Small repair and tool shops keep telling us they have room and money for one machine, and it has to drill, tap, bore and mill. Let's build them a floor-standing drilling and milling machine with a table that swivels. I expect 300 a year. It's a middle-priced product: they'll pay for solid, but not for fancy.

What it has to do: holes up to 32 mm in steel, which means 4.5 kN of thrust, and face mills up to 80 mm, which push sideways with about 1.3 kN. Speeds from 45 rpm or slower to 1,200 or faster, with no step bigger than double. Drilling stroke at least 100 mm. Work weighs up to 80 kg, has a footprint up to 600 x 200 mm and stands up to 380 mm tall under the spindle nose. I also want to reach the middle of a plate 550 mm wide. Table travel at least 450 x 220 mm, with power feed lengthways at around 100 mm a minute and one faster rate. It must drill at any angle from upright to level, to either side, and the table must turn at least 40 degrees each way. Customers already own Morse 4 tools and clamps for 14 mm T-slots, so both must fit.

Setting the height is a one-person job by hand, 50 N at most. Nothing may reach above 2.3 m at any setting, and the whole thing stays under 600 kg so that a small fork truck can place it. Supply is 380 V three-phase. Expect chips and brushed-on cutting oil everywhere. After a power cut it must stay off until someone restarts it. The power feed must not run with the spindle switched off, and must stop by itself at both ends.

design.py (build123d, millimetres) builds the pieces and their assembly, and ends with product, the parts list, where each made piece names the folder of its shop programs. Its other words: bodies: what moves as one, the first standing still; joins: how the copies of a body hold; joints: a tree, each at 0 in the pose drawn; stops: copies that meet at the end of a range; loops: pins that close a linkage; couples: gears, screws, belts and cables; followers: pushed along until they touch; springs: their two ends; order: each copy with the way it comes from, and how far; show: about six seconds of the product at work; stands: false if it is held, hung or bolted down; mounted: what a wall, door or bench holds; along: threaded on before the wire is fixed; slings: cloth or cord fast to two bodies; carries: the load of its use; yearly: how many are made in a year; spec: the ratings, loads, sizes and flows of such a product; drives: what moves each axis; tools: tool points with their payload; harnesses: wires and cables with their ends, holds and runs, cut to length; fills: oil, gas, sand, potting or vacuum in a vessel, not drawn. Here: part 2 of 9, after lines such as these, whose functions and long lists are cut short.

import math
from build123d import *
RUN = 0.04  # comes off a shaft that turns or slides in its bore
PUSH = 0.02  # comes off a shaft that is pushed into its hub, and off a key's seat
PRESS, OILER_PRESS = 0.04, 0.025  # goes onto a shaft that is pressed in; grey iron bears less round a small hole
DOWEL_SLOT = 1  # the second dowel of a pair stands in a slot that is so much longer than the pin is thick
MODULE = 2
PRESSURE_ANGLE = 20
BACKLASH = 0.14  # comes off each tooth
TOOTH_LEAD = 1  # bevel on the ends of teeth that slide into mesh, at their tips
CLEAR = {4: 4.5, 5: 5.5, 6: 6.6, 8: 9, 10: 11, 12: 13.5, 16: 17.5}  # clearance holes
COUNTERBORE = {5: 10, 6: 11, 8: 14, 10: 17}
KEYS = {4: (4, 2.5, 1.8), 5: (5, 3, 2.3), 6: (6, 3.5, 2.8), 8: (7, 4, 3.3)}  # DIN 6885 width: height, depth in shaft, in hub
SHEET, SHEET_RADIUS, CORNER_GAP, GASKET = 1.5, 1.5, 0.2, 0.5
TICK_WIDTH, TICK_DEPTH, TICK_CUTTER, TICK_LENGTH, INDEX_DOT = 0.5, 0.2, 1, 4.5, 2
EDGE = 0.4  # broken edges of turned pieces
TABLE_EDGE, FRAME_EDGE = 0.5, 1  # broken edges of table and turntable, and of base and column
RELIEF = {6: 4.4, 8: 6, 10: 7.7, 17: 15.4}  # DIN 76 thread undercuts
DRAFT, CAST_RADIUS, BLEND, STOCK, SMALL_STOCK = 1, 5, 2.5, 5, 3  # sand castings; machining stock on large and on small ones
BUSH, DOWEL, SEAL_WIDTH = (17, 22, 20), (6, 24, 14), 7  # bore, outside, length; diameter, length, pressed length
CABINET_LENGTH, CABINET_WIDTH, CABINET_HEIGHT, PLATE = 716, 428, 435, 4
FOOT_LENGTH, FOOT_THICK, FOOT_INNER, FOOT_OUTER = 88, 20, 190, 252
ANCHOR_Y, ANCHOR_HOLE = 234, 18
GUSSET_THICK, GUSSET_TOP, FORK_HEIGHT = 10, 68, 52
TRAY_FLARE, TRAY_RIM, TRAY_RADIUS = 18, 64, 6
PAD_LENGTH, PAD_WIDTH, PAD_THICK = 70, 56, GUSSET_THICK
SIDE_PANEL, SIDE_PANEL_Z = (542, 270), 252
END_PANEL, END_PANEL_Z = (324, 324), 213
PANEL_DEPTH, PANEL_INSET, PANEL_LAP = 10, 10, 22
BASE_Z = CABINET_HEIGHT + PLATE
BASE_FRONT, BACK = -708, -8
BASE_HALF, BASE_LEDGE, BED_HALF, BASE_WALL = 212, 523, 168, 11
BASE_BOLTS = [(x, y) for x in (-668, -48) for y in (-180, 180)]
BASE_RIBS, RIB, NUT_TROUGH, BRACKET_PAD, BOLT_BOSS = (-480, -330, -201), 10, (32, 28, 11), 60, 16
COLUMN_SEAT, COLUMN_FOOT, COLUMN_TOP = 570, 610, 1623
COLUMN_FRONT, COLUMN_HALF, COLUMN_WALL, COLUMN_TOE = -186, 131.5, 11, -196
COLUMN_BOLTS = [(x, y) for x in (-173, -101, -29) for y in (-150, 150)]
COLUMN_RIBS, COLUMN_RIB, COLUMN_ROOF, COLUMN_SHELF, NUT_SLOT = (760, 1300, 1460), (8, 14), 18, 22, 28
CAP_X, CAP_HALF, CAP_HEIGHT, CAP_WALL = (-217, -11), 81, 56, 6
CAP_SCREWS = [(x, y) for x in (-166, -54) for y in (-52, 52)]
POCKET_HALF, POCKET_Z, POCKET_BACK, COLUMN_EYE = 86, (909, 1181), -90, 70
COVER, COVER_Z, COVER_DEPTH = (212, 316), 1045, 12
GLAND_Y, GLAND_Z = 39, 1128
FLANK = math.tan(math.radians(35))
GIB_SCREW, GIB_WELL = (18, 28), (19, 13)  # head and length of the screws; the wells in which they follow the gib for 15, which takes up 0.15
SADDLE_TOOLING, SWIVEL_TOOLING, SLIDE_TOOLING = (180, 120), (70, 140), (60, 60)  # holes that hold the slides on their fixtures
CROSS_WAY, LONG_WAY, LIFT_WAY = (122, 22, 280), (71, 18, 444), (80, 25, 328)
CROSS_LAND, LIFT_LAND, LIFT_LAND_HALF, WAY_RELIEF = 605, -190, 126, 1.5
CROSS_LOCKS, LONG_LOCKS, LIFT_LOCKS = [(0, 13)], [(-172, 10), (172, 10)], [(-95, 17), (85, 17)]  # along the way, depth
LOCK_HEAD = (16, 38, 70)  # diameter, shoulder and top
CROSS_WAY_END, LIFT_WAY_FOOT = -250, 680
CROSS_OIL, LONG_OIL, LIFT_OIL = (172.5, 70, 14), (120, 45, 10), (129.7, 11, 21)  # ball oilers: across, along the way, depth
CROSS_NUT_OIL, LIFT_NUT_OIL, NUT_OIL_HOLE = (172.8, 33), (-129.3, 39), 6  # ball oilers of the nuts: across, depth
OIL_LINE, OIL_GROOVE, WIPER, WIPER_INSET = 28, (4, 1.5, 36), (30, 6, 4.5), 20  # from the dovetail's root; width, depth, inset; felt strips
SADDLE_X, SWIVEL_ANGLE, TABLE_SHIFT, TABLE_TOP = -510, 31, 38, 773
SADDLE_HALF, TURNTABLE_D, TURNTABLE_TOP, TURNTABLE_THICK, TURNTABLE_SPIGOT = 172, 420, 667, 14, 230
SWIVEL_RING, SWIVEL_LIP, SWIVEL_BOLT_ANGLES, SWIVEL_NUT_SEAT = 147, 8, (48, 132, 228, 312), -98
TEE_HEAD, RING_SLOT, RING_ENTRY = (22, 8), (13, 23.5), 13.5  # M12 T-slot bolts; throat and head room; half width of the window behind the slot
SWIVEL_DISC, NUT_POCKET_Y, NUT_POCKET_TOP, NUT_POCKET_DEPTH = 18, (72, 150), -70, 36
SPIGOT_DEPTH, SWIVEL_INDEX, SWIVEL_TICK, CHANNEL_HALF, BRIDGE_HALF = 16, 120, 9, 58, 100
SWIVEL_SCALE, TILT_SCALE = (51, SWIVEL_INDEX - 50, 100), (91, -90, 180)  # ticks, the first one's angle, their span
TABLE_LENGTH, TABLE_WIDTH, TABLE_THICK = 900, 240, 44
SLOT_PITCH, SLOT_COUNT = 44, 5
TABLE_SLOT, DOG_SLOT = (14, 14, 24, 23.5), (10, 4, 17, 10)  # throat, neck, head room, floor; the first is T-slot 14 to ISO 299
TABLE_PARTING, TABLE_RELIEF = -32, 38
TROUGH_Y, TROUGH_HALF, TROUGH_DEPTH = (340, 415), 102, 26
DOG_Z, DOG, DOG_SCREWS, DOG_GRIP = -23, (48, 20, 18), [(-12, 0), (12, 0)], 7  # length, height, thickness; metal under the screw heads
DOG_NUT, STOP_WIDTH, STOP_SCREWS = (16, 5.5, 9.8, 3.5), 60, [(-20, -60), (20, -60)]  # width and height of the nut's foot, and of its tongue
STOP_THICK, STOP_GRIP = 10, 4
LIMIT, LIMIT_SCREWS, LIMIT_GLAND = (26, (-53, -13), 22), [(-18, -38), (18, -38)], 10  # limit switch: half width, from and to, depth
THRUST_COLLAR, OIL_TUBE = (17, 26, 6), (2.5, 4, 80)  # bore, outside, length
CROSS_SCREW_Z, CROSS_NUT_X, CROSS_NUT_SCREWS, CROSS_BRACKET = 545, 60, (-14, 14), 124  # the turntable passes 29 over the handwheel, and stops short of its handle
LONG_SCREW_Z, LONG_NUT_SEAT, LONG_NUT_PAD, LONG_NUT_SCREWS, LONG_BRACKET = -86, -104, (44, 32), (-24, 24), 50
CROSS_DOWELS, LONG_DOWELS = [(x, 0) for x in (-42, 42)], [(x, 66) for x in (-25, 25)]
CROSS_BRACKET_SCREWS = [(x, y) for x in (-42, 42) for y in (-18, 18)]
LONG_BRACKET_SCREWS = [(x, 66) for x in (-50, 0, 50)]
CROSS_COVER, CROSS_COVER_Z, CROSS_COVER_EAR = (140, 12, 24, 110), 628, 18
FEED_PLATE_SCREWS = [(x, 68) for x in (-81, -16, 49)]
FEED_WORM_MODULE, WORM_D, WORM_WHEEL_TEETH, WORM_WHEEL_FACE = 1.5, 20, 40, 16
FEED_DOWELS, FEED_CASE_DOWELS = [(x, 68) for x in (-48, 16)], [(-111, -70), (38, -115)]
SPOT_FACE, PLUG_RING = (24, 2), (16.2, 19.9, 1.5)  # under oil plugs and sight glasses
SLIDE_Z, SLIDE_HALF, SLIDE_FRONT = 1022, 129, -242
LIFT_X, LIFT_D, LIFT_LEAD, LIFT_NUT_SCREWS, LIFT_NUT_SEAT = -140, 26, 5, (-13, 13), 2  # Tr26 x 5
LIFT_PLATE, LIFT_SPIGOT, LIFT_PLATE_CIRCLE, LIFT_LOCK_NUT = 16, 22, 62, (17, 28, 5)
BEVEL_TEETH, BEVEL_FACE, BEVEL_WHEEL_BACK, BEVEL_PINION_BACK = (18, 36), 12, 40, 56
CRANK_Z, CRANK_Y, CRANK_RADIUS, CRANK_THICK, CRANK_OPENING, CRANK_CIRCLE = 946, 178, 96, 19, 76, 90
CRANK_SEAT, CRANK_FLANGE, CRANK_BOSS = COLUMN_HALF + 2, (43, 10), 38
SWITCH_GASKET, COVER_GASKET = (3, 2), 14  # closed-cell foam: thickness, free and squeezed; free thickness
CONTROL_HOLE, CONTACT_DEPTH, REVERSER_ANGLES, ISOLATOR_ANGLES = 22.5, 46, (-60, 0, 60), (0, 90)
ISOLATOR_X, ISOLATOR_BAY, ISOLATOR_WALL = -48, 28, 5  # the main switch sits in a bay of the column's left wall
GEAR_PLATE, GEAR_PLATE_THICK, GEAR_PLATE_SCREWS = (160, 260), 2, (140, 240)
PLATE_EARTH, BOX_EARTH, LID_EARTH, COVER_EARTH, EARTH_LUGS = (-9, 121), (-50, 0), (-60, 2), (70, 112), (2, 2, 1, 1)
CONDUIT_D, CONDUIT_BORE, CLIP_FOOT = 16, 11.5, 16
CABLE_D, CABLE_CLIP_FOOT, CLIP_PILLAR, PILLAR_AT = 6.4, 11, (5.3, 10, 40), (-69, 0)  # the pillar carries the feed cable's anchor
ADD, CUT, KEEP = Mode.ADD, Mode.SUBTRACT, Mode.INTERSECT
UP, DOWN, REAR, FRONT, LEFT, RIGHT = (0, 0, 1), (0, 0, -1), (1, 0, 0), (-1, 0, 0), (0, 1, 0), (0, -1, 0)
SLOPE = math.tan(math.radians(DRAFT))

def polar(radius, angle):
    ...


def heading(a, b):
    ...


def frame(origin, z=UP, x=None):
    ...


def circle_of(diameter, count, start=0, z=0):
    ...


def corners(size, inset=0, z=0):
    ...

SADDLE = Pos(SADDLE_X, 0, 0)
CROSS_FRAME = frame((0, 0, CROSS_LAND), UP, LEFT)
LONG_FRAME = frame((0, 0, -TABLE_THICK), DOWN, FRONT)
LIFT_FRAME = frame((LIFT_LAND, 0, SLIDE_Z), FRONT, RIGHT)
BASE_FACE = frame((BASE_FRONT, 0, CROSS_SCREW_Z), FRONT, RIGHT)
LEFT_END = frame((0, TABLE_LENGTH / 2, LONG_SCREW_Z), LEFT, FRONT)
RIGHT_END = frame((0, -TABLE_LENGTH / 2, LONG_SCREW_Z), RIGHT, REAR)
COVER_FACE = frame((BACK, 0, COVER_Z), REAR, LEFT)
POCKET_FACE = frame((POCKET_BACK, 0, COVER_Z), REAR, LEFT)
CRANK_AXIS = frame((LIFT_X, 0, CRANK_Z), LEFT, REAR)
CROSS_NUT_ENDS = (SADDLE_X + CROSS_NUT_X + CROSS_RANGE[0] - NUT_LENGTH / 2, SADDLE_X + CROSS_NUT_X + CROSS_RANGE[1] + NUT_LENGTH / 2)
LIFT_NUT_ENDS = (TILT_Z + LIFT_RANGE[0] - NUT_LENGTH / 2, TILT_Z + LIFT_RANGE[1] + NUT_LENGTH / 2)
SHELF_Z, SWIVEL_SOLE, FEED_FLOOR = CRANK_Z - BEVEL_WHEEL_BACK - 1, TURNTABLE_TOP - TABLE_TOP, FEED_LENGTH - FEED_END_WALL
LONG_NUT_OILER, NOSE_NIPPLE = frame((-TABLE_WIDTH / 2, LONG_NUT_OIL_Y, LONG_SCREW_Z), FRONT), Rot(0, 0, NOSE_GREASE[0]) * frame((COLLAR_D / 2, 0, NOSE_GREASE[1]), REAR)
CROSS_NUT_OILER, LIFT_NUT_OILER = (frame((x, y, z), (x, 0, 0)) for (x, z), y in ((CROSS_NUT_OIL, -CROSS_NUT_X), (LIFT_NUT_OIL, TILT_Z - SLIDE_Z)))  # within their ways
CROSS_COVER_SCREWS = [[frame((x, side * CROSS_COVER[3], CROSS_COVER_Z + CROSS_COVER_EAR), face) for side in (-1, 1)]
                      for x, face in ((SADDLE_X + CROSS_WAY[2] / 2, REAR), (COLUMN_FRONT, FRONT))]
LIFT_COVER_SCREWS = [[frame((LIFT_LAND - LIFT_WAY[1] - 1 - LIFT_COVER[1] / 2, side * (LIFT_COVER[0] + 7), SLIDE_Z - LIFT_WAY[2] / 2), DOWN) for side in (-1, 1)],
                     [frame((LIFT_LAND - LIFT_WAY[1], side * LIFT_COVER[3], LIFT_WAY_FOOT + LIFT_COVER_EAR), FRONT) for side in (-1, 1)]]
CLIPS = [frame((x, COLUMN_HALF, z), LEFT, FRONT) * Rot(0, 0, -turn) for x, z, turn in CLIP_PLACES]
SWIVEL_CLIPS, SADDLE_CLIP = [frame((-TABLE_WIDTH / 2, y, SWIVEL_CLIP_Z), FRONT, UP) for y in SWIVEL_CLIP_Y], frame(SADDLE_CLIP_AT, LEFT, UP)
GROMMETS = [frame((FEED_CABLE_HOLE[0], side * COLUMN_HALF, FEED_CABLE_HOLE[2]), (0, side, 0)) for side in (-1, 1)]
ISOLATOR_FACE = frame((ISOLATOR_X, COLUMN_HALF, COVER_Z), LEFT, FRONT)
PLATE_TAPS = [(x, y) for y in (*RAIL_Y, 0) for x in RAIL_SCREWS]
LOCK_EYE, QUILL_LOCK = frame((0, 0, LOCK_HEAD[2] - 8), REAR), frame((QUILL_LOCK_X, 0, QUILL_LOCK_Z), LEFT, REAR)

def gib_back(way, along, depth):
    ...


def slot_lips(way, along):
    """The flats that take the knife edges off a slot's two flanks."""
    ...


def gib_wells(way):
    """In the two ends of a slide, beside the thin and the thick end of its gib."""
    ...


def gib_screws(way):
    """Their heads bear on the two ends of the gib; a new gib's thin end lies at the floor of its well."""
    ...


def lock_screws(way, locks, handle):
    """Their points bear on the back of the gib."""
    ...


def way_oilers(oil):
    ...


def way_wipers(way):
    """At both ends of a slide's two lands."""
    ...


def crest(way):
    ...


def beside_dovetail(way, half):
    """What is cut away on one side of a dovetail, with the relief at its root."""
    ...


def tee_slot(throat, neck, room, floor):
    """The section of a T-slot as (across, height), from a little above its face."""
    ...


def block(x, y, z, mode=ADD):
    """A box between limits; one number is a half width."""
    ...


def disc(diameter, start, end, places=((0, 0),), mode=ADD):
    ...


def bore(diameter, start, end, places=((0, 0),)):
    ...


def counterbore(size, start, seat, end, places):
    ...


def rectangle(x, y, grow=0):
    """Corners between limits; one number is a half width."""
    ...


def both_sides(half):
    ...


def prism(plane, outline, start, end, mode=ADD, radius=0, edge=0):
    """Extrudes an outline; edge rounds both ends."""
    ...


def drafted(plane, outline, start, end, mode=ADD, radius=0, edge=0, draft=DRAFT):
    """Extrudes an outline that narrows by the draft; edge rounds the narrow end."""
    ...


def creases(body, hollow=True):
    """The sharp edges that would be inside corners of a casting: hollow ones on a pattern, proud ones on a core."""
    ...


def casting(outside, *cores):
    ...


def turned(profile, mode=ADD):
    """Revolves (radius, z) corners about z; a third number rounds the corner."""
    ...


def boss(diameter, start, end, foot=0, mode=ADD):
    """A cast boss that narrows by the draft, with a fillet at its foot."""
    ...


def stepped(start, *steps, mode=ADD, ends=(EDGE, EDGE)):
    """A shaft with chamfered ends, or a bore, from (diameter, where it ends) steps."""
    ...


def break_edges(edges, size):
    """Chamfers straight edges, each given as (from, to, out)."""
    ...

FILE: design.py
def key_seat(diameter, width, length, middle, angle=0):
    with BuildSketch() as slot:
        SlotOverall(length, width - PUSH)
    add(key_place(diameter, width, middle, angle) * extrude(slot.sketch, KEYS[width][0], mode=Mode.PRIVATE), mode=CUT)


def key_place(diameter, width, middle, angle=0):
    return Rot(0, 0, angle) * frame((diameter / 2 - KEYS[width][1], 0, middle), REAR, UP)


def keyed_bore(diameter, width, start, end, play=RUN):
    bore(diameter, start, end)
    block((0, diameter / 2 + KEYS[width][2]), (width + play) / 2, (start, end), CUT)


def dowel_holes(diameter, start, end, places):
    """A round hole that places the piece, and a slot that points at it and keeps the piece from turning."""
    bore(diameter, start, end, places[:1])
    with BuildSketch() as slot:
        SlotCenterToCenter(DOWEL_SLOT, diameter + PUSH, heading(*places))
    add(Pos(*places[1], start) * extrude(slot.sketch, end - start, mode=Mode.PRIVATE), mode=CUT)


def spline_section(spline, play=0):
    count, minor, major, width = spline
    with BuildSketch() as section:
        with PolarLocations(major / 4, count):
            Rectangle(major / 2 + 1, width - play)
        Circle((major - 4 * play) / 2, mode=KEEP)
        Circle((minor - play) / 2)
    return section.sketch


def half_tooth(teeth, radius, module=MODULE):
    """Half the angle that an involute tooth takes at this radius."""
    involute = lambda a: math.tan(a) - a
    pitch, pressure = module * teeth / 2, math.radians(PRESSURE_ANGLE)
    return math.degrees((math.pi * module / 2 - BACKLASH) / (2 * pitch) + involute(pressure) - involute(math.acos(min(1, pitch * math.cos(pressure) / radius))))


def gear_section(teeth, module=MODULE):
    """Involute teeth, the first one on +x."""
    pitch = module * teeth / 2
    root, tip = pitch - 1.25 * module, pitch + module
    foot = max(root + 0.2 * module, pitch * math.cos(math.radians(PRESSURE_ANGLE)))
    spot = lambda k, side, r: polar(r, 360 * k / teeth + side * half_tooth(teeth, r, module))
    edges = []
    for k in range(teeth):
        edges += [Edge.make_line(spot(k, -1, root), spot(k, -1, foot)), Edge.make_three_point_arc(*(spot(k, -1, r) for r in (foot, pitch, tip))),
                  Edge.make_three_point_arc(*(spot(k, side, tip) for side in (-1, 0, 1))), Edge.make_three_point_arc(*(spot(k, 1, r) for r in (tip, pitch, foot))),
                  Edge.make_line(spot(k, 1, foot), spot(k, 1, root)), Edge.make_line(spot(k, 1, root), spot(k + 1, -1, root))]
    return Face(Wire(edges))


def gear(teeth, start, face, lead=None):
    """lead is the side, UP or DOWN, on which the teeth are bevelled to slide into mesh."""
    extrude(Pos(0, 0, start) * gear_section(teeth), face, dir=UP)
    if lead:
        foot, end = MODULE * (teeth - 2) / 2, start + face * (lead == UP)
        turned([(foot, end), (foot + 4 * MODULE, end), (foot + 4 * MODULE, end - 2 * TOOTH_LEAD * lead[2])], CUT)


def worm_wheel(module, middle, teeth=WORM_WHEEL_TEETH, face=WORM_WHEEL_FACE, worm=WORM_D):
    """Right-hand teeth at the lead angle of a single-start worm."""
    twist = math.degrees(2 * face / (worm * teeth))
    with Locations(Pos(0, 0, middle - face / 2) * Rot(0, 0, -twist / 2)):
        add(Solid.extrude_linear_with_rotation(gear_section(teeth, module), (0, 0, 0), (0, 0, face), twist))


def worm_thread(module, turns, diameter=WORM_D):
    """A right-hand groove that faces +x at z = 0."""
    lead, slope = math.pi * module, math.tan(math.radians(PRESSURE_ANGLE))
    half = lambda rise: lead / 4 + rise * slope
    low, high = -1.25 * module, 1.2 * module
    with BuildSketch(Plane.XZ) as groove:
        Polygon(*((diameter / 2 + rise, side * half(rise)) for rise, side in ((low, -1), (high, -1), (high, 1), (low, 1))), align=None)
    one_turn = sweep(groove.sketch, Edge.make_helix(lead, lead, diameter / 2), is_frenet=True, mode=Mode.PRIVATE)
    for k in range(-turns // 2, turns // 2):
        add(Pos(0, 0, k * lead) * one_turn, mode=CUT)


def bevel_gear(teeth, mate, hub, back):
    """Straight bevel teeth and their hub; the cones meet at the origin, the gear lies toward +z."""
    cone, distance = math.atan2(teeth, mate), MODULE * math.hypot(teeth, mate) / 2
    virtual, inner = teeth / math.cos(cone), 1 - BEVEL_FACE / distance
    pitch = MODULE * virtual / 2
    spot = lambda rise, k=1: (k * (distance * math.sin(cone) + rise * math.cos(cone)), k * (distance * math.cos(cone) - rise * math.sin(cone)))
    toe, heel = spot(-2.5 * MODULE, inner), spot(-2.5 * MODULE)
    turned([(0, toe[1]), toe, spot(MODULE, inner), spot(MODULE), heel, (hub / 2, heel[1]), (hub / 2, back), (0, back)])
    flank = [polar(pitch + rise * MODULE, 180 / virtual - half_tooth(virtual, pitch + rise * MODULE)) for rise in (-1.25, 0, 1.15)]
    sections = []
    for k in (inner - 0.05, 1.05):
        left, right = ([(spot(u - pitch, k)[0], side * k * v, spot(u - pitch, k)[1]) for u, v in flank] for side in (1, -1))
        sections.append(Wire([Edge.make_three_point_arc(*left), Edge.make_line(left[2], right[2]), Edge.make_three_point_arc(*right[::-1]), Edge.make_line(right[0], left[0])]))
    with PolarLocations(0, teeth):
        add(Solid.make_loft(sections, ruled=True), mode=CUT)


def tick_places(diameter, count, first=0, span=360):
    """Where the cutter stands for each graduation, and the share of the full length that it cuts."""
    step = span / (count - (span < 360))
    return [(polar(diameter / 2 + TICK_CUTTER / 2 - TICK_DEPTH, first + step * k), 2 / 3 if k % 5 else 1) for k in range(count)]


def ticks(diameter, start, length, *spread):
    """Graduations along a round face."""
    for share in (1, 2 / 3):
        if places := [at for at, own in tick_places(diameter, *spread) if own == share]:
            bore(TICK_CUTTER, start, start + share * length, places)


def index_dots(places):
    """Drilled points against which dials are read."""
    with Locations(*places):
        turned([(0, -1.6), (INDEX_DOT / 2, -1), (INDEX_DOT / 2, 1), (0, 1)], CUT)


def dovetail(way, half, start, end):
    """Machines the top, flanks and lands of a way."""
    block(half, (start, end), (way[1], way[1] + 2 * STOCK), CUT)
    for side in (-1, 1):
        prism(Plane.XZ, [(side * u, v) for u, v in beside_dovetail(way, half)], -end, -start, CUT)


def tapered(way, inner, low, span, mode):
    """From a straight flank to the tapered back of the gib."""
    high = way[1] + 1
    ends = [Face(Wire.make_polygon([(inner(low), y, low), (gib_back(way, y, low), y, low), (gib_back(way, y, high), y, high), (inner(high), y, high)])) for y in span]
    add(loft(ends, ruled=True, mode=Mode.PRIVATE), mode=mode)


def dovetail_slot(way, locks, oil):
    """The slide's side of a way: slot, holes for gib screws and locks, oil ways and wiper pockets."""
    lands, end = [side * (way[0] + OIL_LINE) for side in (-1, 1)], way[2] / 2 + 2 * STOCK
    tapered(way, lambda z: -way[0] - RUN - FLANK * z, -1, (-end, end), CUT)
    prism(Plane.XY, [(slot_lips(way, y)[k], y) for k, y in ((0, -end), (1, -end), (1, end), (0, end))], -1, way[1], CUT)
    with Locations(*gib_wells(way)):  # each ends in the drill's point
        well, sunk = GIB_WELL
        turned([(0, -sunk - 0.3 * well), (well / 2, -sunk), (well / 2, STOCK), (0, STOCK)], CUT)
        bore(6, -sunk - GIB_SCREW[1] - 2, 0)
    bore(10, -4, 48, lock_screws(way, locks, 0))
    oiler_holes(way_oilers(oil), oil[0] - way[0] - FLANK * oil[2] + 2)
    bore(3, 0, oil[2], [(x, oil[1]) for x in lands])
    for places, (length, width, depth), turn in (([(x, 0) for x in lands], (way[2] - 2 * OIL_GROOVE[2], *OIL_GROOVE[:2]), 90), (way_wipers(way), WIPER, 0)):
        with BuildSketch() as slots:
            with Locations(*places):
                SlotOverall(length, width, turn)
        add(extrude(slots.sketch, depth, mode=Mode.PRIVATE), mode=CUT)


def ring_section(radius, lip):
    return [(radius + u, z) for u, z in tee_slot(RING_SLOT[0], lip, RING_SLOT[1], lip + TEE_HEAD[1] + 1)]


def ring_slot(radius, lip):
    """Circular T-slot under z = 0. Its lips are whole all round: the bolts come in through its floor."""
    turned(ring_section(radius, lip), CUT)


def arc_groove(radius, start, span, width, depth):
    """Under z = 0; its ends stop a pin."""
    with BuildSketch() as groove:
        SlotArc(Edge.make_three_point_arc(*(polar(radius, start + k * span / 2) for k in range(3))), width)
    add(extrude(groove.sketch, depth, dir=DOWN, mode=Mode.PRIVATE), mode=CUT)


def oiler_holes(places, depth):
    with Locations(*places):
        turned([(0, -depth), (1.5, -depth), (1.5, -9.5), (4, -8), (4, 3), (0, 3)], CUT)


def nut_oil_way(way, oiler):
    """From a slide's side to its middle, and from there to the seat of its nut."""
    across, along, depth = oiler.position
    oiler_holes([oiler], abs(across) + 2)
    bore(NUT_OIL_HOLE, way[1], depth + 2, [(0, along)])


def plug_holes(places, depth):
    """M16 x 1.5, with a spot face for the sealing ring."""
    with Locations(*places):
        stepped(-depth, (16, 0), (SPOT_FACE[0], 3), mode=CUT)


def tooling_holes(places):
    """Sunk holes for the screws that hold a casting on its fixture."""
    with Locations(*places):
        turned([(0, 0), (COUNTERBORE[8] / 2, 0), (COUNTERBORE[8] / 2, 6), (CLEAR[8] / 2, 7.5), (CLEAR[8] / 2, 30), (0, 30)], CUT)


def pan(size, depth):
    """Sheet with four edges folded toward -z; its outer face is z = 0."""
    outer = SHEET + SHEET_RADIUS
    for plane, across, along in ((Plane.XZ, *size), (Plane.YZ, *size[::-1])):
        half = [(across / 2, 0, outer), (across / 2, -depth, 0), (across / 2 - SHEET, -depth, 0), (across / 2 - SHEET, -SHEET, SHEET_RADIUS)]
        prism(plane, both_sides(half), outer - along / 2, along / 2 - outer)
        for side in (-1, 1):  # the flanges meet at the corners
            prism(plane, rectangle((side * across / 2, side * (across / 2 - SHEET)), (-depth, -outer)), SHEET + CORNER_GAP - along / 2, along / 2 - SHEET - CORNER_GAP)


# ---- Stand
def wall_opening(size, height):
    with Locations((0, height)):
        prism(Plane.XY, rectangle(*((PANEL_LAP - s / 2, s / 2 - PANEL_LAP) for s in size)), -PLATE, 0, CUT, 10)
        bore(8, -PLATE, 0, corners(size, PANEL_INSET))


def make_cabinet_side():
    half, fork = CABINET_LENGTH / 2 - PLATE, CABINET_LENGTH / 2 - FOOT_LENGTH + GUSSET_THICK
    with BuildPart() as side:
        prism(Plane.XY, both_sides([(fork, FORK_HEIGHT), (fork, FOOT_THICK), (half, FOOT_THICK), (half, CABINET_HEIGHT)]), -PLATE, 0)
        wall_opening(SIDE_PANEL, SIDE_PANEL_Z)
    return side.part


def make_cabinet_end():
    half = CABINET_WIDTH / 2
    with BuildPart() as end:
        prism(Plane.XY, both_sides([(FOOT_INNER, 0), (FOOT_INNER, FOOT_THICK), (half, FOOT_THICK), (half, CABINET_HEIGHT)]), -PLATE, 0)
        wall_opening(END_PANEL, END_PANEL_Z)
    return end.part


def make_foot():
    with BuildPart() as foot:
        block(FOOT_LENGTH / 2, (FOOT_INNER - ANCHOR_Y, FOOT_OUTER - ANCHOR_Y), (0, FOOT_THICK))
        bore(ANCHOR_HOLE, 0, FOOT_THICK)
    return foot.part


def make_gusset():
    wall = CABINET_WIDTH / 2
    with BuildPart() as gusset:
        prism(Plane.XY, [(FOOT_INNER, FOOT_THICK), (FOOT_OUTER, FOOT_THICK), (FOOT_OUTER, FOOT_THICK + 4), (wall + 3, GUSSET_TOP), (wall, GUSSET_TOP),
                         (wall, FORK_HEIGHT), (FOOT_INNER, FORK_HEIGHT)], -GUSSET_THICK / 2, GUSSET_THICK / 2)
    return gusset.part


def make_bolt_pad():
    x, y = -PLATE - BASE_BOLTS[-1][0], CABINET_WIDTH / 2 - PLATE - BASE_BOLTS[-1][1]
    with BuildPart() as pad:
        block((x - PAD_LENGTH, x), (y - PAD_WIDTH, y), PAD_THICK / 2)
        bore(14, -PAD_THICK, PAD_THICK)
    return pad.part


def tray_rim(half):
    """Mitred, to be welded at the corners."""
    tip = half + TRAY_RIM * math.cos(math.radians(TRAY_FLARE)) + 1.5
    return [(0, -half), (TRAY_RIM, -tip), (TRAY_RIM, tip), (0, half)]


def make_chip_tray():
    with BuildPart() as tray:
        block(CABINET_LENGTH / 2, CABINET_WIDTH / 2, (0, PLATE))
        for k, (out, half) in enumerate([(CABINET_LENGTH / 2, CABINET_WIDTH / 2), (CABINET_WIDTH / 2, CABINET_LENGTH / 2)] * 2):
            with BuildSketch(Plane.YZ) as edge:
                with Locations((0, -TRAY_RADIUS - PLATE / 2)):
                    Rectangle(2 * half, PLATE)
            with Locations(Rot(0, 0, 90 * k) * Pos(out, 0, PLATE + TRAY_RADIUS)):
                add(revolve(edge.sketch, Axis((0, 0, 0), RIGHT), TRAY_FLARE, mode=Mode.PRIVATE))  # the bend
                with Locations(Rot(0, -TRAY_FLARE, 0)):
                    prism(Plane.XY, tray_rim(half), -TRAY_RADIUS - PLATE, -TRAY_RADIUS)
        bore(14, 0, PLATE, [(x + CABINET_LENGTH / 2, y) for x, y in BASE_BOLTS])
    return tray.part


def panel(size, depth, glands=()):
    with BuildPart() as sheet:
        pan(size, depth)
        bore(CLEAR[6], -SHEET, 0, corners(size, PANEL_INSET))
        for diameter, place in glands:
            bore(diameter, -SHEET, 0, [place])
    return sheet.part


def make_side_panel():
    return panel(SIDE_PANEL, PANEL_DEPTH)


def make_end_panel():
    return panel(END_PANEL, PANEL_DEPTH)


# ---- Base and column
def base_outside():
    """Parted at the sole."""
    sole, land, seat = BASE_Z - STOCK, CROSS_LAND + STOCK, COLUMN_SEAT + STOCK
    top, strip = land + CROSS_WAY[1], crest(CROSS_WAY) + STOCK
    with BuildPart() as body:
        prism(Plane.YZ, both_sides([(BASE_HALF, sole), (BASE_HALF - 3, BASE_LEDGE, 4), (BED_HALF + 6, BASE_LEDGE + 4, 4), (BED_HALF, land), (strip + 1, land, 3), (strip, top)]), BASE_FRONT, 0)
        prism(Plane.XZ, [(BASE_FRONT + 1, sole), (BACK + SLOPE * (seat - sole), sole), (BACK, seat), (COLUMN_TOE + STOCK + 1, seat, 3), (COLUMN_TOE + STOCK, land),
                         (CROSS_WAY_END + STOCK + 1, land, 3), (CROSS_WAY_END + STOCK, top), (BASE_FRONT + 1 + SLOPE * (top - sole), top)], -BASE_HALF, BASE_HALF, KEEP)
        drafted(Plane.XY, rectangle((BASE_FRONT - STOCK - 2, BASE_FRONT + 14), BRACKET_PAD), sole, CROSS_SCREW_Z + 34, radius=4)
        fillet(creases(body), BLEND)
        drafted(Plane.XY, rectangle(CROSS_NUT_ENDS, NUT_TROUGH[0], -SMALL_STOCK), top, CROSS_SCREW_Z - NUT_TROUGH[1] + SMALL_STOCK, CUT, 12, CAST_RADIUS, 2 * DRAFT)
    return body.part


def base_core():
    """Four cells between the ribs; the front two reach up beside the trough of the cross nut."""
    sole, deck, floor, wall = BASE_Z - 2 * STOCK, CROSS_LAND - 14, CROSS_SCREW_Z - NUT_TROUGH[1] - RIB, NUT_TROUGH[0] + RIB
    skirt = [(BASE_HALF - BASE_WALL, sole, 0), (BASE_HALF - BASE_WALL - 3, BASE_LEDGE - BASE_WALL), (BED_HALF - 5, BASE_LEDGE - 7)]
    beside_trough = [(BED_HALF - 10, deck), (108, deck), (104, deck + CROSS_WAY[1]), (wall + 2, deck + CROSS_WAY[1]), (wall, floor)]
    under_column = [(BED_HALF - 8, COLUMN_SEAT - 14)]
    walls = [BASE_FRONT + 16, *(x + side * RIB / 2 for x in BASE_RIBS for side in (-1, 1)), BACK - BASE_WALL]
    pad = [(BRACKET_PAD + 2, BASE_FRONT), (BRACKET_PAD + 2, walls[0]), (BRACKET_PAD - 2, walls[0], 3), (BRACKET_PAD - 2, walls[0] + RIB, CAST_RADIUS)]  # behind the bracket's screws
    with BuildPart() as core:
        for roof, start, end in zip((beside_trough, beside_trough, beside_trough[:1], under_column), walls[::2], walls[1::2]):
            prism(Plane.YZ, both_sides([*skirt, *roof]), start, end, radius=CAST_RADIUS + 1, edge=CAST_RADIUS)
        prism(Plane.YZ, both_sides([(BASE_HALF - BASE_WALL - 8, sole, 0), (BASE_HALF - BASE_WALL - 9, BASE_Z + 20, CAST_RADIUS)]), walls[0] + RIB, walls[-1] - RIB)
        prism(Plane.XZ, rectangle((walls[0] + RIB, CROSS_NUT_ENDS[0] - RIB), (floor - RIB, deck + CROSS_WAY[1])), -wall - RIB, wall + RIB, radius=CAST_RADIUS)  # window before the trough
        prism(Plane.XY, rectangle((walls[4], CROSS_WAY_END - RIB), 106), floor, deck + CROSS_WAY[1], radius=CAST_RADIUS + 1, edge=CAST_RADIUS)  # under the way's end
        prism(Plane.YX, both_sides(pad), -TABLE_TOP, -floor, CUT)
        for x, y in BASE_BOLTS:
            outward = 1 if x > BASE_FRONT / 2 else -1
            prism(Plane.XY, rectangle((x - outward * 20, x + outward * 50), (y - math.copysign(20, y), 1.25 * y)), sole - RIB, BASE_Z + 44, CUT, 14, CAST_RADIUS)
        for x, y in COLUMN_BOLTS:  # a boss for each; those in the corners run into the end walls
            ends = [x + side * (BOLT_BOSS if walls[-2] < x + 2 * side * BOLT_BOSS < walls[-1] else 2 * BOLT_BOSS) for side in (-1, 1)]
            prism(Plane.XY, rectangle(ends, (y - math.copysign(BOLT_BOSS, y), 1.25 * y)), COLUMN_SEAT - 38, COLUMN_SEAT, CUT, CAST_RADIUS + 1, CAST_RADIUS)
        fillet([edge for edge in creases(core, hollow=False) if abs(edge.center().Y) > CROSS_WAY[0] and edge.center().Z > BASE_Z], BLEND)
        disc(120, COLUMN_SEAT - 20, COLUMN_SEAT + STOCK, [((COLUMN_FRONT + BACK) / 2, 0)])
    return core.part


def base_edges():
    """Those of the lands, the way and the nut's trough."""
    top, half = CROSS_LAND + CROSS_WAY[1], crest(CROSS_WAY)
    edges = [((CROSS_WAY_END, -half, top), (CROSS_WAY_END, half, top), (1, 0, 1))]
    for side in (-1, 1):
        for (front, rear), y, z, out in (((BASE_FRONT, COLUMN_TOE), BED_HALF, CROSS_LAND, side), ((BASE_FRONT, CROSS_WAY_END), half, top, side),
                                         ((CROSS_NUT_ENDS[0] + NUT_TROUGH[2], CROSS_NUT_ENDS[1] - NUT_TROUGH[2]), NUT_TROUGH[0], top, -side)):
            edges.append(((front, side * y, z), (rear, side * y, z), (0, out, 1)))
    return edges


def make_base():
    with BuildPart() as base:
        casting(base_outside(), base_core())
        block((2 * BASE_FRONT, 0), BASE_HALF, (0, BASE_Z), CUT)
        block((2 * BASE_FRONT, BASE_FRONT), BASE_HALF, (0, TABLE_TOP), CUT)
        block((CROSS_WAY_END, 0), BASE_HALF, (CROSS_LAND, TABLE_TOP), CUT)
        block((COLUMN_TOE, 0), BASE_HALF, (COLUMN_SEAT, TABLE_TOP), CUT)  # seat and locating edge of the column
        with Locations(CROSS_FRAME):
            dovetail(CROSS_WAY, BASE_HALF, -COLUMN_TOE, -BASE_FRONT)
        prism(Plane.XY, rectangle(CROSS_NUT_ENDS, NUT_TROUGH[0]), CROSS_SCREW_Z - NUT_TROUGH[1], TABLE_TOP, CUT, NUT_TROUGH[2])
        break_edges(base_edges(), FRAME_EDGE)
        bore(12, BASE_Z, BASE_Z + 32, BASE_BOLTS)
        bore(16, COLUMN_SEAT - 39, COLUMN_SEAT, COLUMN_BOLTS)
        with Locations(BASE_FACE):
            bore(32, BASE_FRONT - CROSS_NUT_ENDS[0], 0)
            bore(8, -20, 0, CROSS_BRACKET_SCREWS)
            bore(DOWEL[0], -DOWEL[2] - 1, 0, CROSS_DOWELS)
    return base.part


def column_outside():
    """Parted down the middle, so that the draft lies in the stock of back, front, sole and top."""
    way, sole, top = LIFT_LAND - LIFT_WAY[1], COLUMN_SEAT - 2 * STOCK, COLUMN_FOOT + 2 * STOCK
    with BuildPart() as body:
        for x, z, half in (((COLUMN_TOE, BACK), (COLUMN_SEAT, COLUMN_FOOT), BED_HALF + 4), ((LIFT_LAND, BACK), (COLUMN_SEAT, COLUMN_TOP), COLUMN_HALF),
                           ((way, LIFT_X), (LIFT_WAY_FOOT, COLUMN_TOP), crest(LIFT_WAY) + STOCK)):
            for side in (-1, 1):
                drafted(Plane.XZ, rectangle(x, z, STOCK + SLOPE * COLUMN_HALF), 0, side * half)
        for side in (-1, 1):  # the foot leans as the base does
            prism(Plane.YZ, [(side * y, z) for y, z in ((BED_HALF + 3.5, sole), (BASE_HALF, sole), (BASE_HALF, top), (BED_HALF - 0.5, top))], way, 2 * STOCK, CUT)
        with Locations(CRANK_AXIS):
            drafted(Plane.XY, rectangle(CRANK_FLANGE[0], CRANK_FLANGE[0], 2), COLUMN_HALF, CRANK_SEAT + STOCK, radius=12, draft=10)
        fillet(creases(body), BLEND)
    return body.part


def column_core():
    """Cells between ring ribs and the lift screw's shelf, the bay and slot of its nut, and the pocket of the switchgear with the main switch's bay."""
    inner, (front, rear), roof = COLUMN_HALF - COLUMN_WALL, (COLUMN_FRONT + 8, BACK - COLUMN_WALL), COLUMN_TOP - COLUMN_ROOF
    shelf = SHELF_Z - COLUMN_SHELF
    levels = sorted([COLUMN_SEAT - 3 * STOCK, shelf, SHELF_Z, *(z + side * COLUMN_RIB[0] / 2 for z in COLUMN_RIBS for side in (-1, 1)), roof])
    with BuildPart() as core:
        for low, high in zip(levels[::2], levels[1::2]):
            prism(Plane.XY, rectangle((front, rear), inner), low, high, radius=CAST_RADIUS + 1, edge=CAST_RADIUS)
        for start, low, high in ((front, COLUMN_SEAT, shelf - 10), (LIFT_X + 24, shelf - 1, SHELF_Z + 1), (front, SHELF_Z + 10, roof - 10)):
            prism(Plane.XY, rectangle((start, rear - COLUMN_RIB[1]), inner - COLUMN_RIB[1]), low, high, radius=20)
        for low, high in ((LIFT_WAY_FOOT + 24, shelf), (SHELF_Z, roof)):
            prism(Plane.XY, rectangle((LIFT_LAND - 12, LIFT_X), 66), low, high, radius=CAST_RADIUS + 1, edge=CAST_RADIUS)
        prism(Plane.YZ, rectangle(POCKET_HALF, POCKET_Z, 8), POCKET_BACK - COLUMN_WALL, 0, CUT, 14, 8)
        with Locations(ISOLATOR_FACE):
            prism(Plane.XY, rectangle(ISOLATOR_BAY, ISOLATOR_BAY, 7), POCKET_HALF - COLUMN_HALF, 0, CUT, 12)
        fillet(creases(core, hollow=False).filter_by_position(Axis.Z, shelf, COLUMN_RIBS[1]), 2)
        with Locations(ISOLATOR_FACE):
            prism(Plane.XY, rectangle(ISOLATOR_BAY, ISOLATOR_BAY), POCKET_HALF - COLUMN_HALF - 6, -ISOLATOR_WALL, radius=CAST_RADIUS, edge=3)
        prism(Plane.YZ, rectangle(POCKET_HALF, POCKET_Z), POCKET_BACK + SMALL_STOCK, BACK + 3 * STOCK, radius=CAST_RADIUS + 1, edge=3)
        prism(Plane.YZ, rectangle(NUT_SLOT, LIFT_NUT_ENDS, -SMALL_STOCK), LIFT_LAND - LIFT_WAY[1] - 2 * STOCK, LIFT_LAND, radius=6)
        for side in (-1, 1):  # ways down for the cables of the feed motor and the limit switch
            prism(Plane.XY, rectangle((POCKET_BACK + 30, POCKET_BACK + 65), (side * (POCKET_HALF - 16), side * (POCKET_HALF - 6))), shelf - 6, POCKET_Z[0] + 1, radius=4)
        disc(CRANK_OPENING - 2 * STOCK, inner - 8, CRANK_SEAT + STOCK, [CRANK_AXIS])
    return core.part


def column_edges():
    """The upright ones, of which the crank's pad takes a stretch, and those of the top and the foot."""
    pad = CRANK_FLANGE[0] + STOCK
    edges = [((COLUMN_FRONT, side * COLUMN_HALF, low), (COLUMN_FRONT, side * COLUMN_HALF, high), (-1, side, 0))
             for side, low, high in ((-1, COLUMN_FOOT, COLUMN_TOP), (1, COLUMN_FOOT, CRANK_Z - pad), (1, CRANK_Z + pad, COLUMN_TOP))]
    edges += [((x, -BASE_HALF, z), (x, BASE_HALF, z), (out, 0, 1)) for x, z, out in ((BACK, COLUMN_TOP, 1), (COLUMN_TOE, COLUMN_FOOT, -1))]
    for side in (-1, 1):
        edges += [((x, side * y, low), (x, side * y, COLUMN_TOP), (out, side, 0))
                  for x, y, low, out in ((BACK, COLUMN_HALF, COLUMN_FOOT, 1), (LIFT_LAND, LIFT_LAND_HALF, LIFT_WAY_FOOT, -1), (LIFT_LAND - LIFT_WAY[1], crest(LIFT_WAY), LIFT_WAY_FOOT, -1))]
        edges += [((COLUMN_TOE, side * y, z), (BACK, side * y, z), (0, side, 1)) for y, z in ((COLUMN_HALF, COLUMN_TOP), (BED_HALF, COLUMN_FOOT))]
    return edges

def make_column():
    way = LIFT_LAND - LIFT_WAY[1]
    with BuildPart() as column:
        casting(column_outside(), column_core())
        block((way, BACK), BASE_HALF, (COLUMN_SEAT, COLUMN_TOP), KEEP)
        block((way, COLUMN_TOE), BASE_HALF, (COLUMN_SEAT, COLUMN_FOOT), CUT)
        block((way, COLUMN_FRONT), BASE_HALF, (COLUMN_FOOT, LIFT_WAY_FOOT), CUT)
        for side in (-1, 1):
            block((way, COLUMN_FRONT), (side * LIFT_LAND_HALF, side * BASE_HALF), (COLUMN_FOOT, COLUMN_TOP), CUT)
            block((way, BACK), (side * COLUMN_HALF, side * BASE_HALF), (COLUMN_FOOT, LIFT_WAY_FOOT), CUT)
        with Locations(LIFT_FRAME):
            dovetail(LIFT_WAY, BASE_HALF, LIFT_WAY_FOOT - SLIDE_Z, COLUMN_TOP - SLIDE_Z)
        break_edges(column_edges(), FRAME_EDGE)
        prism(Plane.YZ, rectangle(NUT_SLOT, LIFT_NUT_ENDS), way, LIFT_LAND, CUT, 7)  # its ends stop the nut
        bore(BUSH[1], SHELF_Z - COLUMN_SHELF, SHELF_Z, [(LIFT_X, 0)])
        with Locations((LIFT_X, 0, COLUMN_TOP)):
            bore(40, -COLUMN_ROOF, 0)
            bore(8, -COLUMN_ROOF, 0, circle_of(LIFT_PLATE_CIRCLE, 3))
            bore(16, -COLUMN_ROOF, 0, [(COLUMN_EYE, 0)])  # M16 for a lifting eye
        bore(6, COLUMN_TOP - COLUMN_ROOF - 2, COLUMN_TOP, CAP_SCREWS)
        bore(CLEAR[16], COLUMN_SEAT, COLUMN_FOOT, COLUMN_BOLTS)
        with Locations(CRANK_AXIS):
            bore(2 * CRANK_OPENING, CRANK_SEAT, BASE_HALF)
            bore(CRANK_OPENING, COLUMN_HALF - COLUMN_WALL - 6, CRANK_SEAT)
            bore(6, COLUMN_HALF - COLUMN_WALL - 2, CRANK_SEAT, circle_of(CRANK_CIRCLE, 4, 45))
        with Locations(COVER_FACE):
            bore(6, -COLUMN_WALL - 9, 0, corners(COVER, PANEL_INSET))
        with Locations(POCKET_FACE):
            prism(Plane.XY, rectangle(GEAR_PLATE[0] / 2, GEAR_PLATE[1] / 2, 3), 0, 10, CUT, 9)
            bore(5, -COLUMN_WALL, 0, [*corners(GEAR_PLATE_SCREWS), PLATE_EARTH, PILLAR_AT])
            bore(CLEAR[6], -5, 0, PLATE_TAPS)  # room for the tips of the rail screws
        bore(5, -13, 0, [*CROSS_COVER_SCREWS[1], *LIFT_COVER_SCREWS[1], *(clip * Pos(CLIP_FOOT, 0, 0) for clip in CLIPS)])
        bore(10, -COLUMN_WALL, 0, GROMMETS)
        bore(CONTROL_HOLE, -ISOLATOR_WALL, 0, [ISOLATOR_FACE])
    return column.part


def cap_outside():
    with BuildPart() as body:
        drafted(Plane.XY, rectangle(CAP_X, CAP_HALF), -SMALL_STOCK, CAP_HEIGHT, radius=4, edge=2)
        with Locations(*CAP_SCREWS):  # wells for the screw heads
            turned([(0, CAP_HEIGHT), (9, CAP_HEIGHT), (8, CAP_HEIGHT - 8, 2), (0, CAP_HEIGHT - 8)], CUT)
    return body.part


def cap_core():
    with BuildPart() as core:
        drafted(Plane.XY, rectangle(CAP_X, CAP_HALF, -CAP_WALL), -SMALL_STOCK, CAP_HEIGHT - CAP_WALL, radius=CAST_RADIUS, edge=3)
        with Locations(*CAP_SCREWS):
            turned([(0, -STOCK), (7, -STOCK), (8, CAP_HEIGHT - 18, 5), (15, CAP_HEIGHT - CAP_WALL, 3), (18, CAP_HEIGHT - CAP_WALL), (18, CAP_HEIGHT), (0, CAP_HEIGHT)], CUT)
    return core.part


def make_column_cap():
    with BuildPart() as cap:
        casting(cap_outside(), cap_core())
        block(CAP_X, CAP_HALF, (-STOCK, 0), CUT)
        bore(CLEAR[6], 0, CAP_HEIGHT, CAP_SCREWS)
    return cap.part


def make_rear_cover():
    return panel(COVER, COVER_DEPTH, [(16.5, (-GLAND_Y, GLAND_Z - COVER_Z)), (20.5, (GLAND_Y, GLAND_Z - COVER_Z))])


def make_cover_gasket():
    """Stuck into the cover, inside its screws and corners; the spacers let it be squeezed by a quarter on the column's machined back."""
    with BuildPart() as gasket:
        block(*(size / 2 - SHEET - SHEET_RADIUS for size in COVER), (0, COVER_GASKET))
        prism(Plane.XY, rectangle(POCKET_HALF, [z - COVER_Z for z in POCKET_Z]), 0, COVER_GASKET, CUT, CAST_RADIUS + 1)
        bore(2 * PANEL_INSET, 0, COVER_GASKET, corners(COVER, PANEL_INSET))
    return gasket.part


# ---- Gibs and locks
def gib(way):
    with BuildPart() as strip:
        tapered(way, lambda z: way[0] + RUN + FLANK * z, 0.5, [screw.position.Y for screw in gib_screws(way)], ADD)
    return strip.part


def make_cross_gib():
    return gib(CROSS_WAY)


def make_long_gib():
    return gib(LONG_WAY)


def make_lift_gib():
    return gib(LIFT_WAY)


def make_way_wiper():  # oiled felt, it stands a little proud of its pocket
    with BuildPart() as felt:
        with BuildSketch():
            SlotOverall(*WIPER[:2])
        extrude(amount=WIPER[2] + 0.5)
    return felt.part


def make_gib_screw():
    with BuildPart() as screw:
        stepped(-GIB_SCREW[1], (6, -2), (RELIEF[6], 0), (GIB_SCREW[0], 6), ends=(0.8, EDGE))
        block(1, GIB_SCREW[0] / 2, (3.5, 6), CUT)
    return screw.part


def lock_head():
    diameter, shoulder, top = LOCK_HEAD
    stepped(shoulder - 1, (10, shoulder), (diameter, top), ends=(EDGE, 1))
    bore(8, -diameter, diameter, [LOCK_EYE])


def make_lock_screw():
    """M10, with a point that lies along the gib's back; the point's apex is the origin."""
    with BuildPart() as screw:
        turned([(0, 1.5 * FLANK), (1.5, 1.5 * FLANK), (5, 5 * FLANK), (5, LOCK_HEAD[1]), (0, LOCK_HEAD[1])])
        lock_head()
    return screw.part


def make_lock_handle():
    with BuildPart() as handle:
        turned([(0, -7), (4 + PRESS / 2, -7), (4 + PRESS / 2, 8), (6.5, 8), (7, 62, 3), (0, 62)])
    return handle.part


# ---- Saddle, swivel and table
def saddle_outside():
    """Parted under the turntable."""
    under, top = TURNTABLE_TOP - TURNTABLE_THICK, TURNTABLE_TOP + STOCK
    rim, recess = TURNTABLE_D / 2 + STOCK, TURNTABLE_SPIGOT / 2 - STOCK
    with BuildPart() as body:
        drafted(Plane.XY, rectangle(CROSS_WAY[2] / 2 + STOCK, SADDLE_HALF + 1), under, CROSS_LAND - STOCK, radius=CAST_RADIUS)
        turned([(0, under - 12), (SADDLE_HALF - 10, under - 12, 4), (SADDLE_HALF - 6, under, 4), (2 * rim, under), (2 * rim, top), (recess, top), (recess - 1, under + 1, 3), (0, under + 1)])
        fillet(creases(body), BLEND)
        turned([(0, CROSS_LAND - STOCK), (rim - 0.5, CROSS_LAND - STOCK), (rim + 0.5, under), (rim, top), (0, top)], KEEP)
        prism(Plane.YZ, both_sides([(CROSS_WAY[0] - STOCK, CROSS_LAND - STOCK), (CROSS_WAY[0] - STOCK - 1, CROSS_LAND + CROSS_WAY[1] + 1 - STOCK, CAST_RADIUS)]), -rim, rim, CUT)
    return body.part


def turntable_rim(start):
    """Its (radius, z) corners, from a height below it."""
    rim = TURNTABLE_D / 2
    return [(rim, start), (rim, TURNTABLE_TOP - TABLE_EDGE), (rim - TABLE_EDGE, TURNTABLE_TOP)]


def make_saddle():
    under, ceiling, end = TURNTABLE_TOP - TURNTABLE_THICK, CROSS_LAND + CROSS_WAY[1] + 1, CROSS_WAY[2] / 2
    with BuildPart() as saddle:
        casting(saddle_outside())
        turned([(0, CROSS_LAND), *turntable_rim(CROSS_LAND), (0, TURNTABLE_TOP)], KEEP)
        bore(TURNTABLE_SPIGOT, TURNTABLE_TOP - SPIGOT_DEPTH - 3, TURNTABLE_TOP)
        for side in (-1, 1):  # the ends, and seats for the way cover's ears
            block((side * end, side * TURNTABLE_D), TURNTABLE_D, (CROSS_LAND, under - 12), CUT)
            prism(Plane.XY, rectangle((end, TURNTABLE_D), (side * (CROSS_COVER[3] - 16), side * TURNTABLE_D)), CROSS_LAND, under, CUT, 5)
        with Locations((0, 0, TURNTABLE_TOP)):
            ring_slot(SWIVEL_RING, SWIVEL_LIP)
        prism(Plane.XY, rectangle((SWIVEL_RING - RING_ENTRY, TURNTABLE_D / 2), RING_ENTRY), CROSS_LAND, TURNTABLE_TOP - SWIVEL_LIP - TEE_HEAD[1], CUT, 6)  # the bolts go in from below
        with Locations(CROSS_FRAME):
            dovetail_slot(CROSS_WAY, CROSS_LOCKS, CROSS_OIL)
            nut_oil_way(CROSS_WAY, CROSS_NUT_OILER)
        bore(5, -10, 1, [SADDLE_CLIP * Pos(CABLE_CLIP_FOOT, 0, 0)])
        counterbore(8, ceiling, ceiling + 11, under, [(CROSS_NUT_X + x, 0) for x in CROSS_NUT_SCREWS])
        bore(5, -14, 0, [SADDLE.inverse() * place for place in CROSS_COVER_SCREWS[0]])
        tooling_holes(corners(SADDLE_TOOLING, z=ceiling))
        ticks(TURNTABLE_D, TURNTABLE_TOP, -TICK_LENGTH, *SWIVEL_SCALE)  # two degrees each
    return saddle.part


def swivel_outside():
    """Parted between the round foot and the bed of the table."""
    half, parting = TABLE_WIDTH / 2 + STOCK, SWIVEL_SOLE + SWIVEL_DISC
    with BuildPart() as body:
        boss(TURNTABLE_D - 4, parting, SWIVEL_SOLE - STOCK)
        boss(TURNTABLE_SPIGOT + 2 * STOCK, SWIVEL_SOLE - STOCK, SWIVEL_SOLE - SPIGOT_DEPTH - STOCK, 3)
        drafted(Plane.XY, rectangle(half, TURNTABLE_D), parting, 2 * SWIVEL_SOLE, KEEP)
        drafted(Plane.XY, rectangle(half, LONG_WAY[2] / 2 + 0.5), parting, STOCK - TABLE_THICK, radius=CAST_RADIUS)
        fillet(creases(body), BLEND)
    return body.part


def swivel_core():
    """The channel of the screw, bridged under the nut."""
    end, low, high = LONG_WAY[2] / 2 + STOCK, SWIVEL_SOLE - SPIGOT_DEPTH - STOCK, STOCK - TABLE_THICK
    with BuildPart() as core:
        prism(Plane.XZ, both_sides([(CHANNEL_HALF, high), (CHANNEL_HALF, LONG_NUT_SEAT + SMALL_STOCK, CAST_RADIUS)]), -end, end)
        for side in (-1, 1):
            prism(Plane.XY, both_sides([(CHANNEL_HALF, side * end), (CHANNEL_HALF, side * BRIDGE_HALF, 10)]), low, high)
    return core.part


def make_swivel():
    half, low = TABLE_WIDTH / 2, SWIVEL_SOLE - SPIGOT_DEPTH
    with BuildPart() as swivel:
        casting(swivel_outside(), swivel_core())
        block(half, TURNTABLE_D, (low, -TABLE_THICK), KEEP)
        turned(rectangle((TURNTABLE_SPIGOT / 2 - 0.05, TURNTABLE_D), (low, SWIVEL_SOLE)), CUT)
        with Locations(LONG_FRAME):
            dovetail_slot(LONG_WAY, LONG_LOCKS, LONG_OIL)
        prism(Plane.XY, rectangle(*LONG_NUT_PAD), LONG_NUT_SEAT, -TABLE_THICK, CUT, 11)
        for side in (-1, 1):
            for x in (-half, half - NUT_POCKET_DEPTH):  # pockets of the clamping nuts
                prism(Plane.YZ, rectangle([side * y for y in NUT_POCKET_Y], (SWIVEL_NUT_SEAT, NUT_POCKET_TOP)), x, x + NUT_POCKET_DEPTH, CUT, 6.5)
        bore(CLEAR[12], SWIVEL_SOLE, SWIVEL_NUT_SEAT, [polar(SWIVEL_RING, a) for a in SWIVEL_BOLT_ANGLES])
        bore(CLEAR[8], low, -TABLE_THICK, corners(SWIVEL_TOOLING))
        bore(8, low, LONG_NUT_SEAT, [(x, 0) for x in LONG_NUT_SCREWS])
        bore(8, -17, 0, [frame((-half, *at), FRONT) for at in STOP_SCREWS])
        bore(5, -10, 0, [clip * Pos(CABLE_CLIP_FOOT, 0, 0) for clip in SWIVEL_CLIPS])
        oiler_holes([LONG_NUT_OILER], half - CHANNEL_HALF)
        bore(OIL_TUBE[1], CHANNEL_HALF - half, 0, [LONG_NUT_OILER])  # a tube leads on to the nut
        with Locations((*polar(TURNTABLE_D / 2 - 2, SWIVEL_INDEX), SWIVEL_SOLE)):  # index mark
            turned([(0, 0), (1, 0), (1, SWIVEL_TICK), (0, SWIVEL_TICK + 0.6)], CUT)
    return swivel.part


def table_outside():
    """Parted between the floors of the chip troughs and the roof of the relief."""
    top, sole = STOCK, -TABLE_THICK - LONG_WAY[1] - STOCK
    with BuildPart() as body:
        for half, end in ((TABLE_WIDTH / 2, top), (TABLE_WIDTH / 2, -TABLE_THICK - STOCK), (crest(LONG_WAY), sole)):
            drafted(Plane.XY, rectangle(half, TABLE_LENGTH / 2, STOCK + 1), TABLE_PARTING, end)
        fillet(creases(body), CAST_RADIUS)
        drafted(Plane.XY, rectangle(53, TABLE_LENGTH / 2 - 20), sole, -TABLE_RELIEF, CUT, 12, CAST_RADIUS, 2 * DRAFT)
        for side in (-1, 1):
            drafted(Plane.XY, rectangle(TROUGH_HALF, [side * y for y in TROUGH_Y]), top, -TROUGH_DEPTH, CUT, 5, 2, 2 * DRAFT)
    return body.part


def table_edges():
    """The lips of the slots, the lower edges of sides and way, the ends and the corners."""
    half, end, sole, edges = TABLE_WIDTH / 2, TABLE_LENGTH / 2, -TABLE_THICK - LONG_WAY[1], []
    for side in (-1, 1):
        lips = [SLOT_PITCH * (k - (SLOT_COUNT - 1) / 2) + side * TABLE_SLOT[0] / 2 for k in range(SLOT_COUNT)]
        edges += [((x, -TROUGH_Y[0] - STOCK, 0), (x, TROUGH_Y[0] + STOCK, 0), (-side, 0, 1)) for x in lips]
        edges += [((x, -end, z), (x, end, z), out) for x, z, out in ((-half, DOG_Z + side * DOG_SLOT[0] / 2, (-1, 0, -side)), (side * half, -TABLE_THICK, (side, 0, -1)),
                                                                     (side * crest(LONG_WAY), sole, (side, 0, -1)))]
        edges += [((-half, side * end, z), (half, side * end, z), (0, side, out)) for z, out in ((0, 1), (sole, -1))]
        edges += [((hand * half, side * end, -TABLE_THICK), (hand * half, side * end, 0), (hand, side, 0)) for hand in (-1, 1)]
    return edges


def make_table():
    half, end = TABLE_WIDTH / 2, TABLE_LENGTH / 2
    with BuildPart() as table:
        casting(table_outside())
        prism(Plane.XZ, both_sides([(half - 1, 0), (half, -1), (half, -2 * TABLE_THICK)]), -end, end, KEEP)
        with Locations(LONG_FRAME):
            dovetail(LONG_WAY, half, -end, end)
        with GridLocations(SLOT_PITCH, 0, SLOT_COUNT, 1):
            prism(Plane.XZ, tee_slot(*TABLE_SLOT), -TROUGH_Y[0] - 10, TROUGH_Y[0] + 10, CUT)
        prism(Plane.XZ, [(-half - height, DOG_Z + z) for z, height in tee_slot(*DOG_SLOT)], -end, end, CUT)
        break_edges(table_edges(), TABLE_EDGE)
        for face, screws, dowels in ((LEFT_END, LONG_BRACKET_SCREWS, LONG_DOWELS), (RIGHT_END, FEED_PLATE_SCREWS, FEED_DOWELS)):
            with Locations(face):
                bore(8, -22, 0, screws)
                bore(DOWEL[0], -DOWEL[2] - 1, 0, dowels)
    return table.part


def make_table_dog():
    """Two M8 at 20 kN hold 12 kN by friction, three times what the feed's overload clutch passes."""
    length, height, thick = DOG
    with BuildPart() as dog:
        block(length / 2, height / 2, (0, thick))
        counterbore(8, 0, DOG_GRIP, thick, DOG_SCREWS)
    return dog.part


def make_dog_nut():  # for T-slot 10
    width, foot, tongue, height = DOG_NUT
    with BuildPart() as nut:
        block(DOG[0] / 2, width / 2, (-foot, 0))
        block(DOG[0] / 2, tongue / 2, (0, height))
        bore(8, -foot, height, DOG_SCREWS)
    return nut.part


def make_stop_block():
    with BuildPart() as stop:
        block(STOP_WIDTH / 2, (STOP_SCREWS[0][1] - 12, DOG_Z + 8), (0, STOP_THICK))
        block(STOP_WIDTH / 2, (-TABLE_THICK - 2, 0), (0, 1), CUT)
        counterbore(8, 0, STOP_GRIP, STOP_THICK, STOP_SCREWS)
        bore(4, 0, STOP_THICK, LIMIT_SCREWS)
    return stop.part
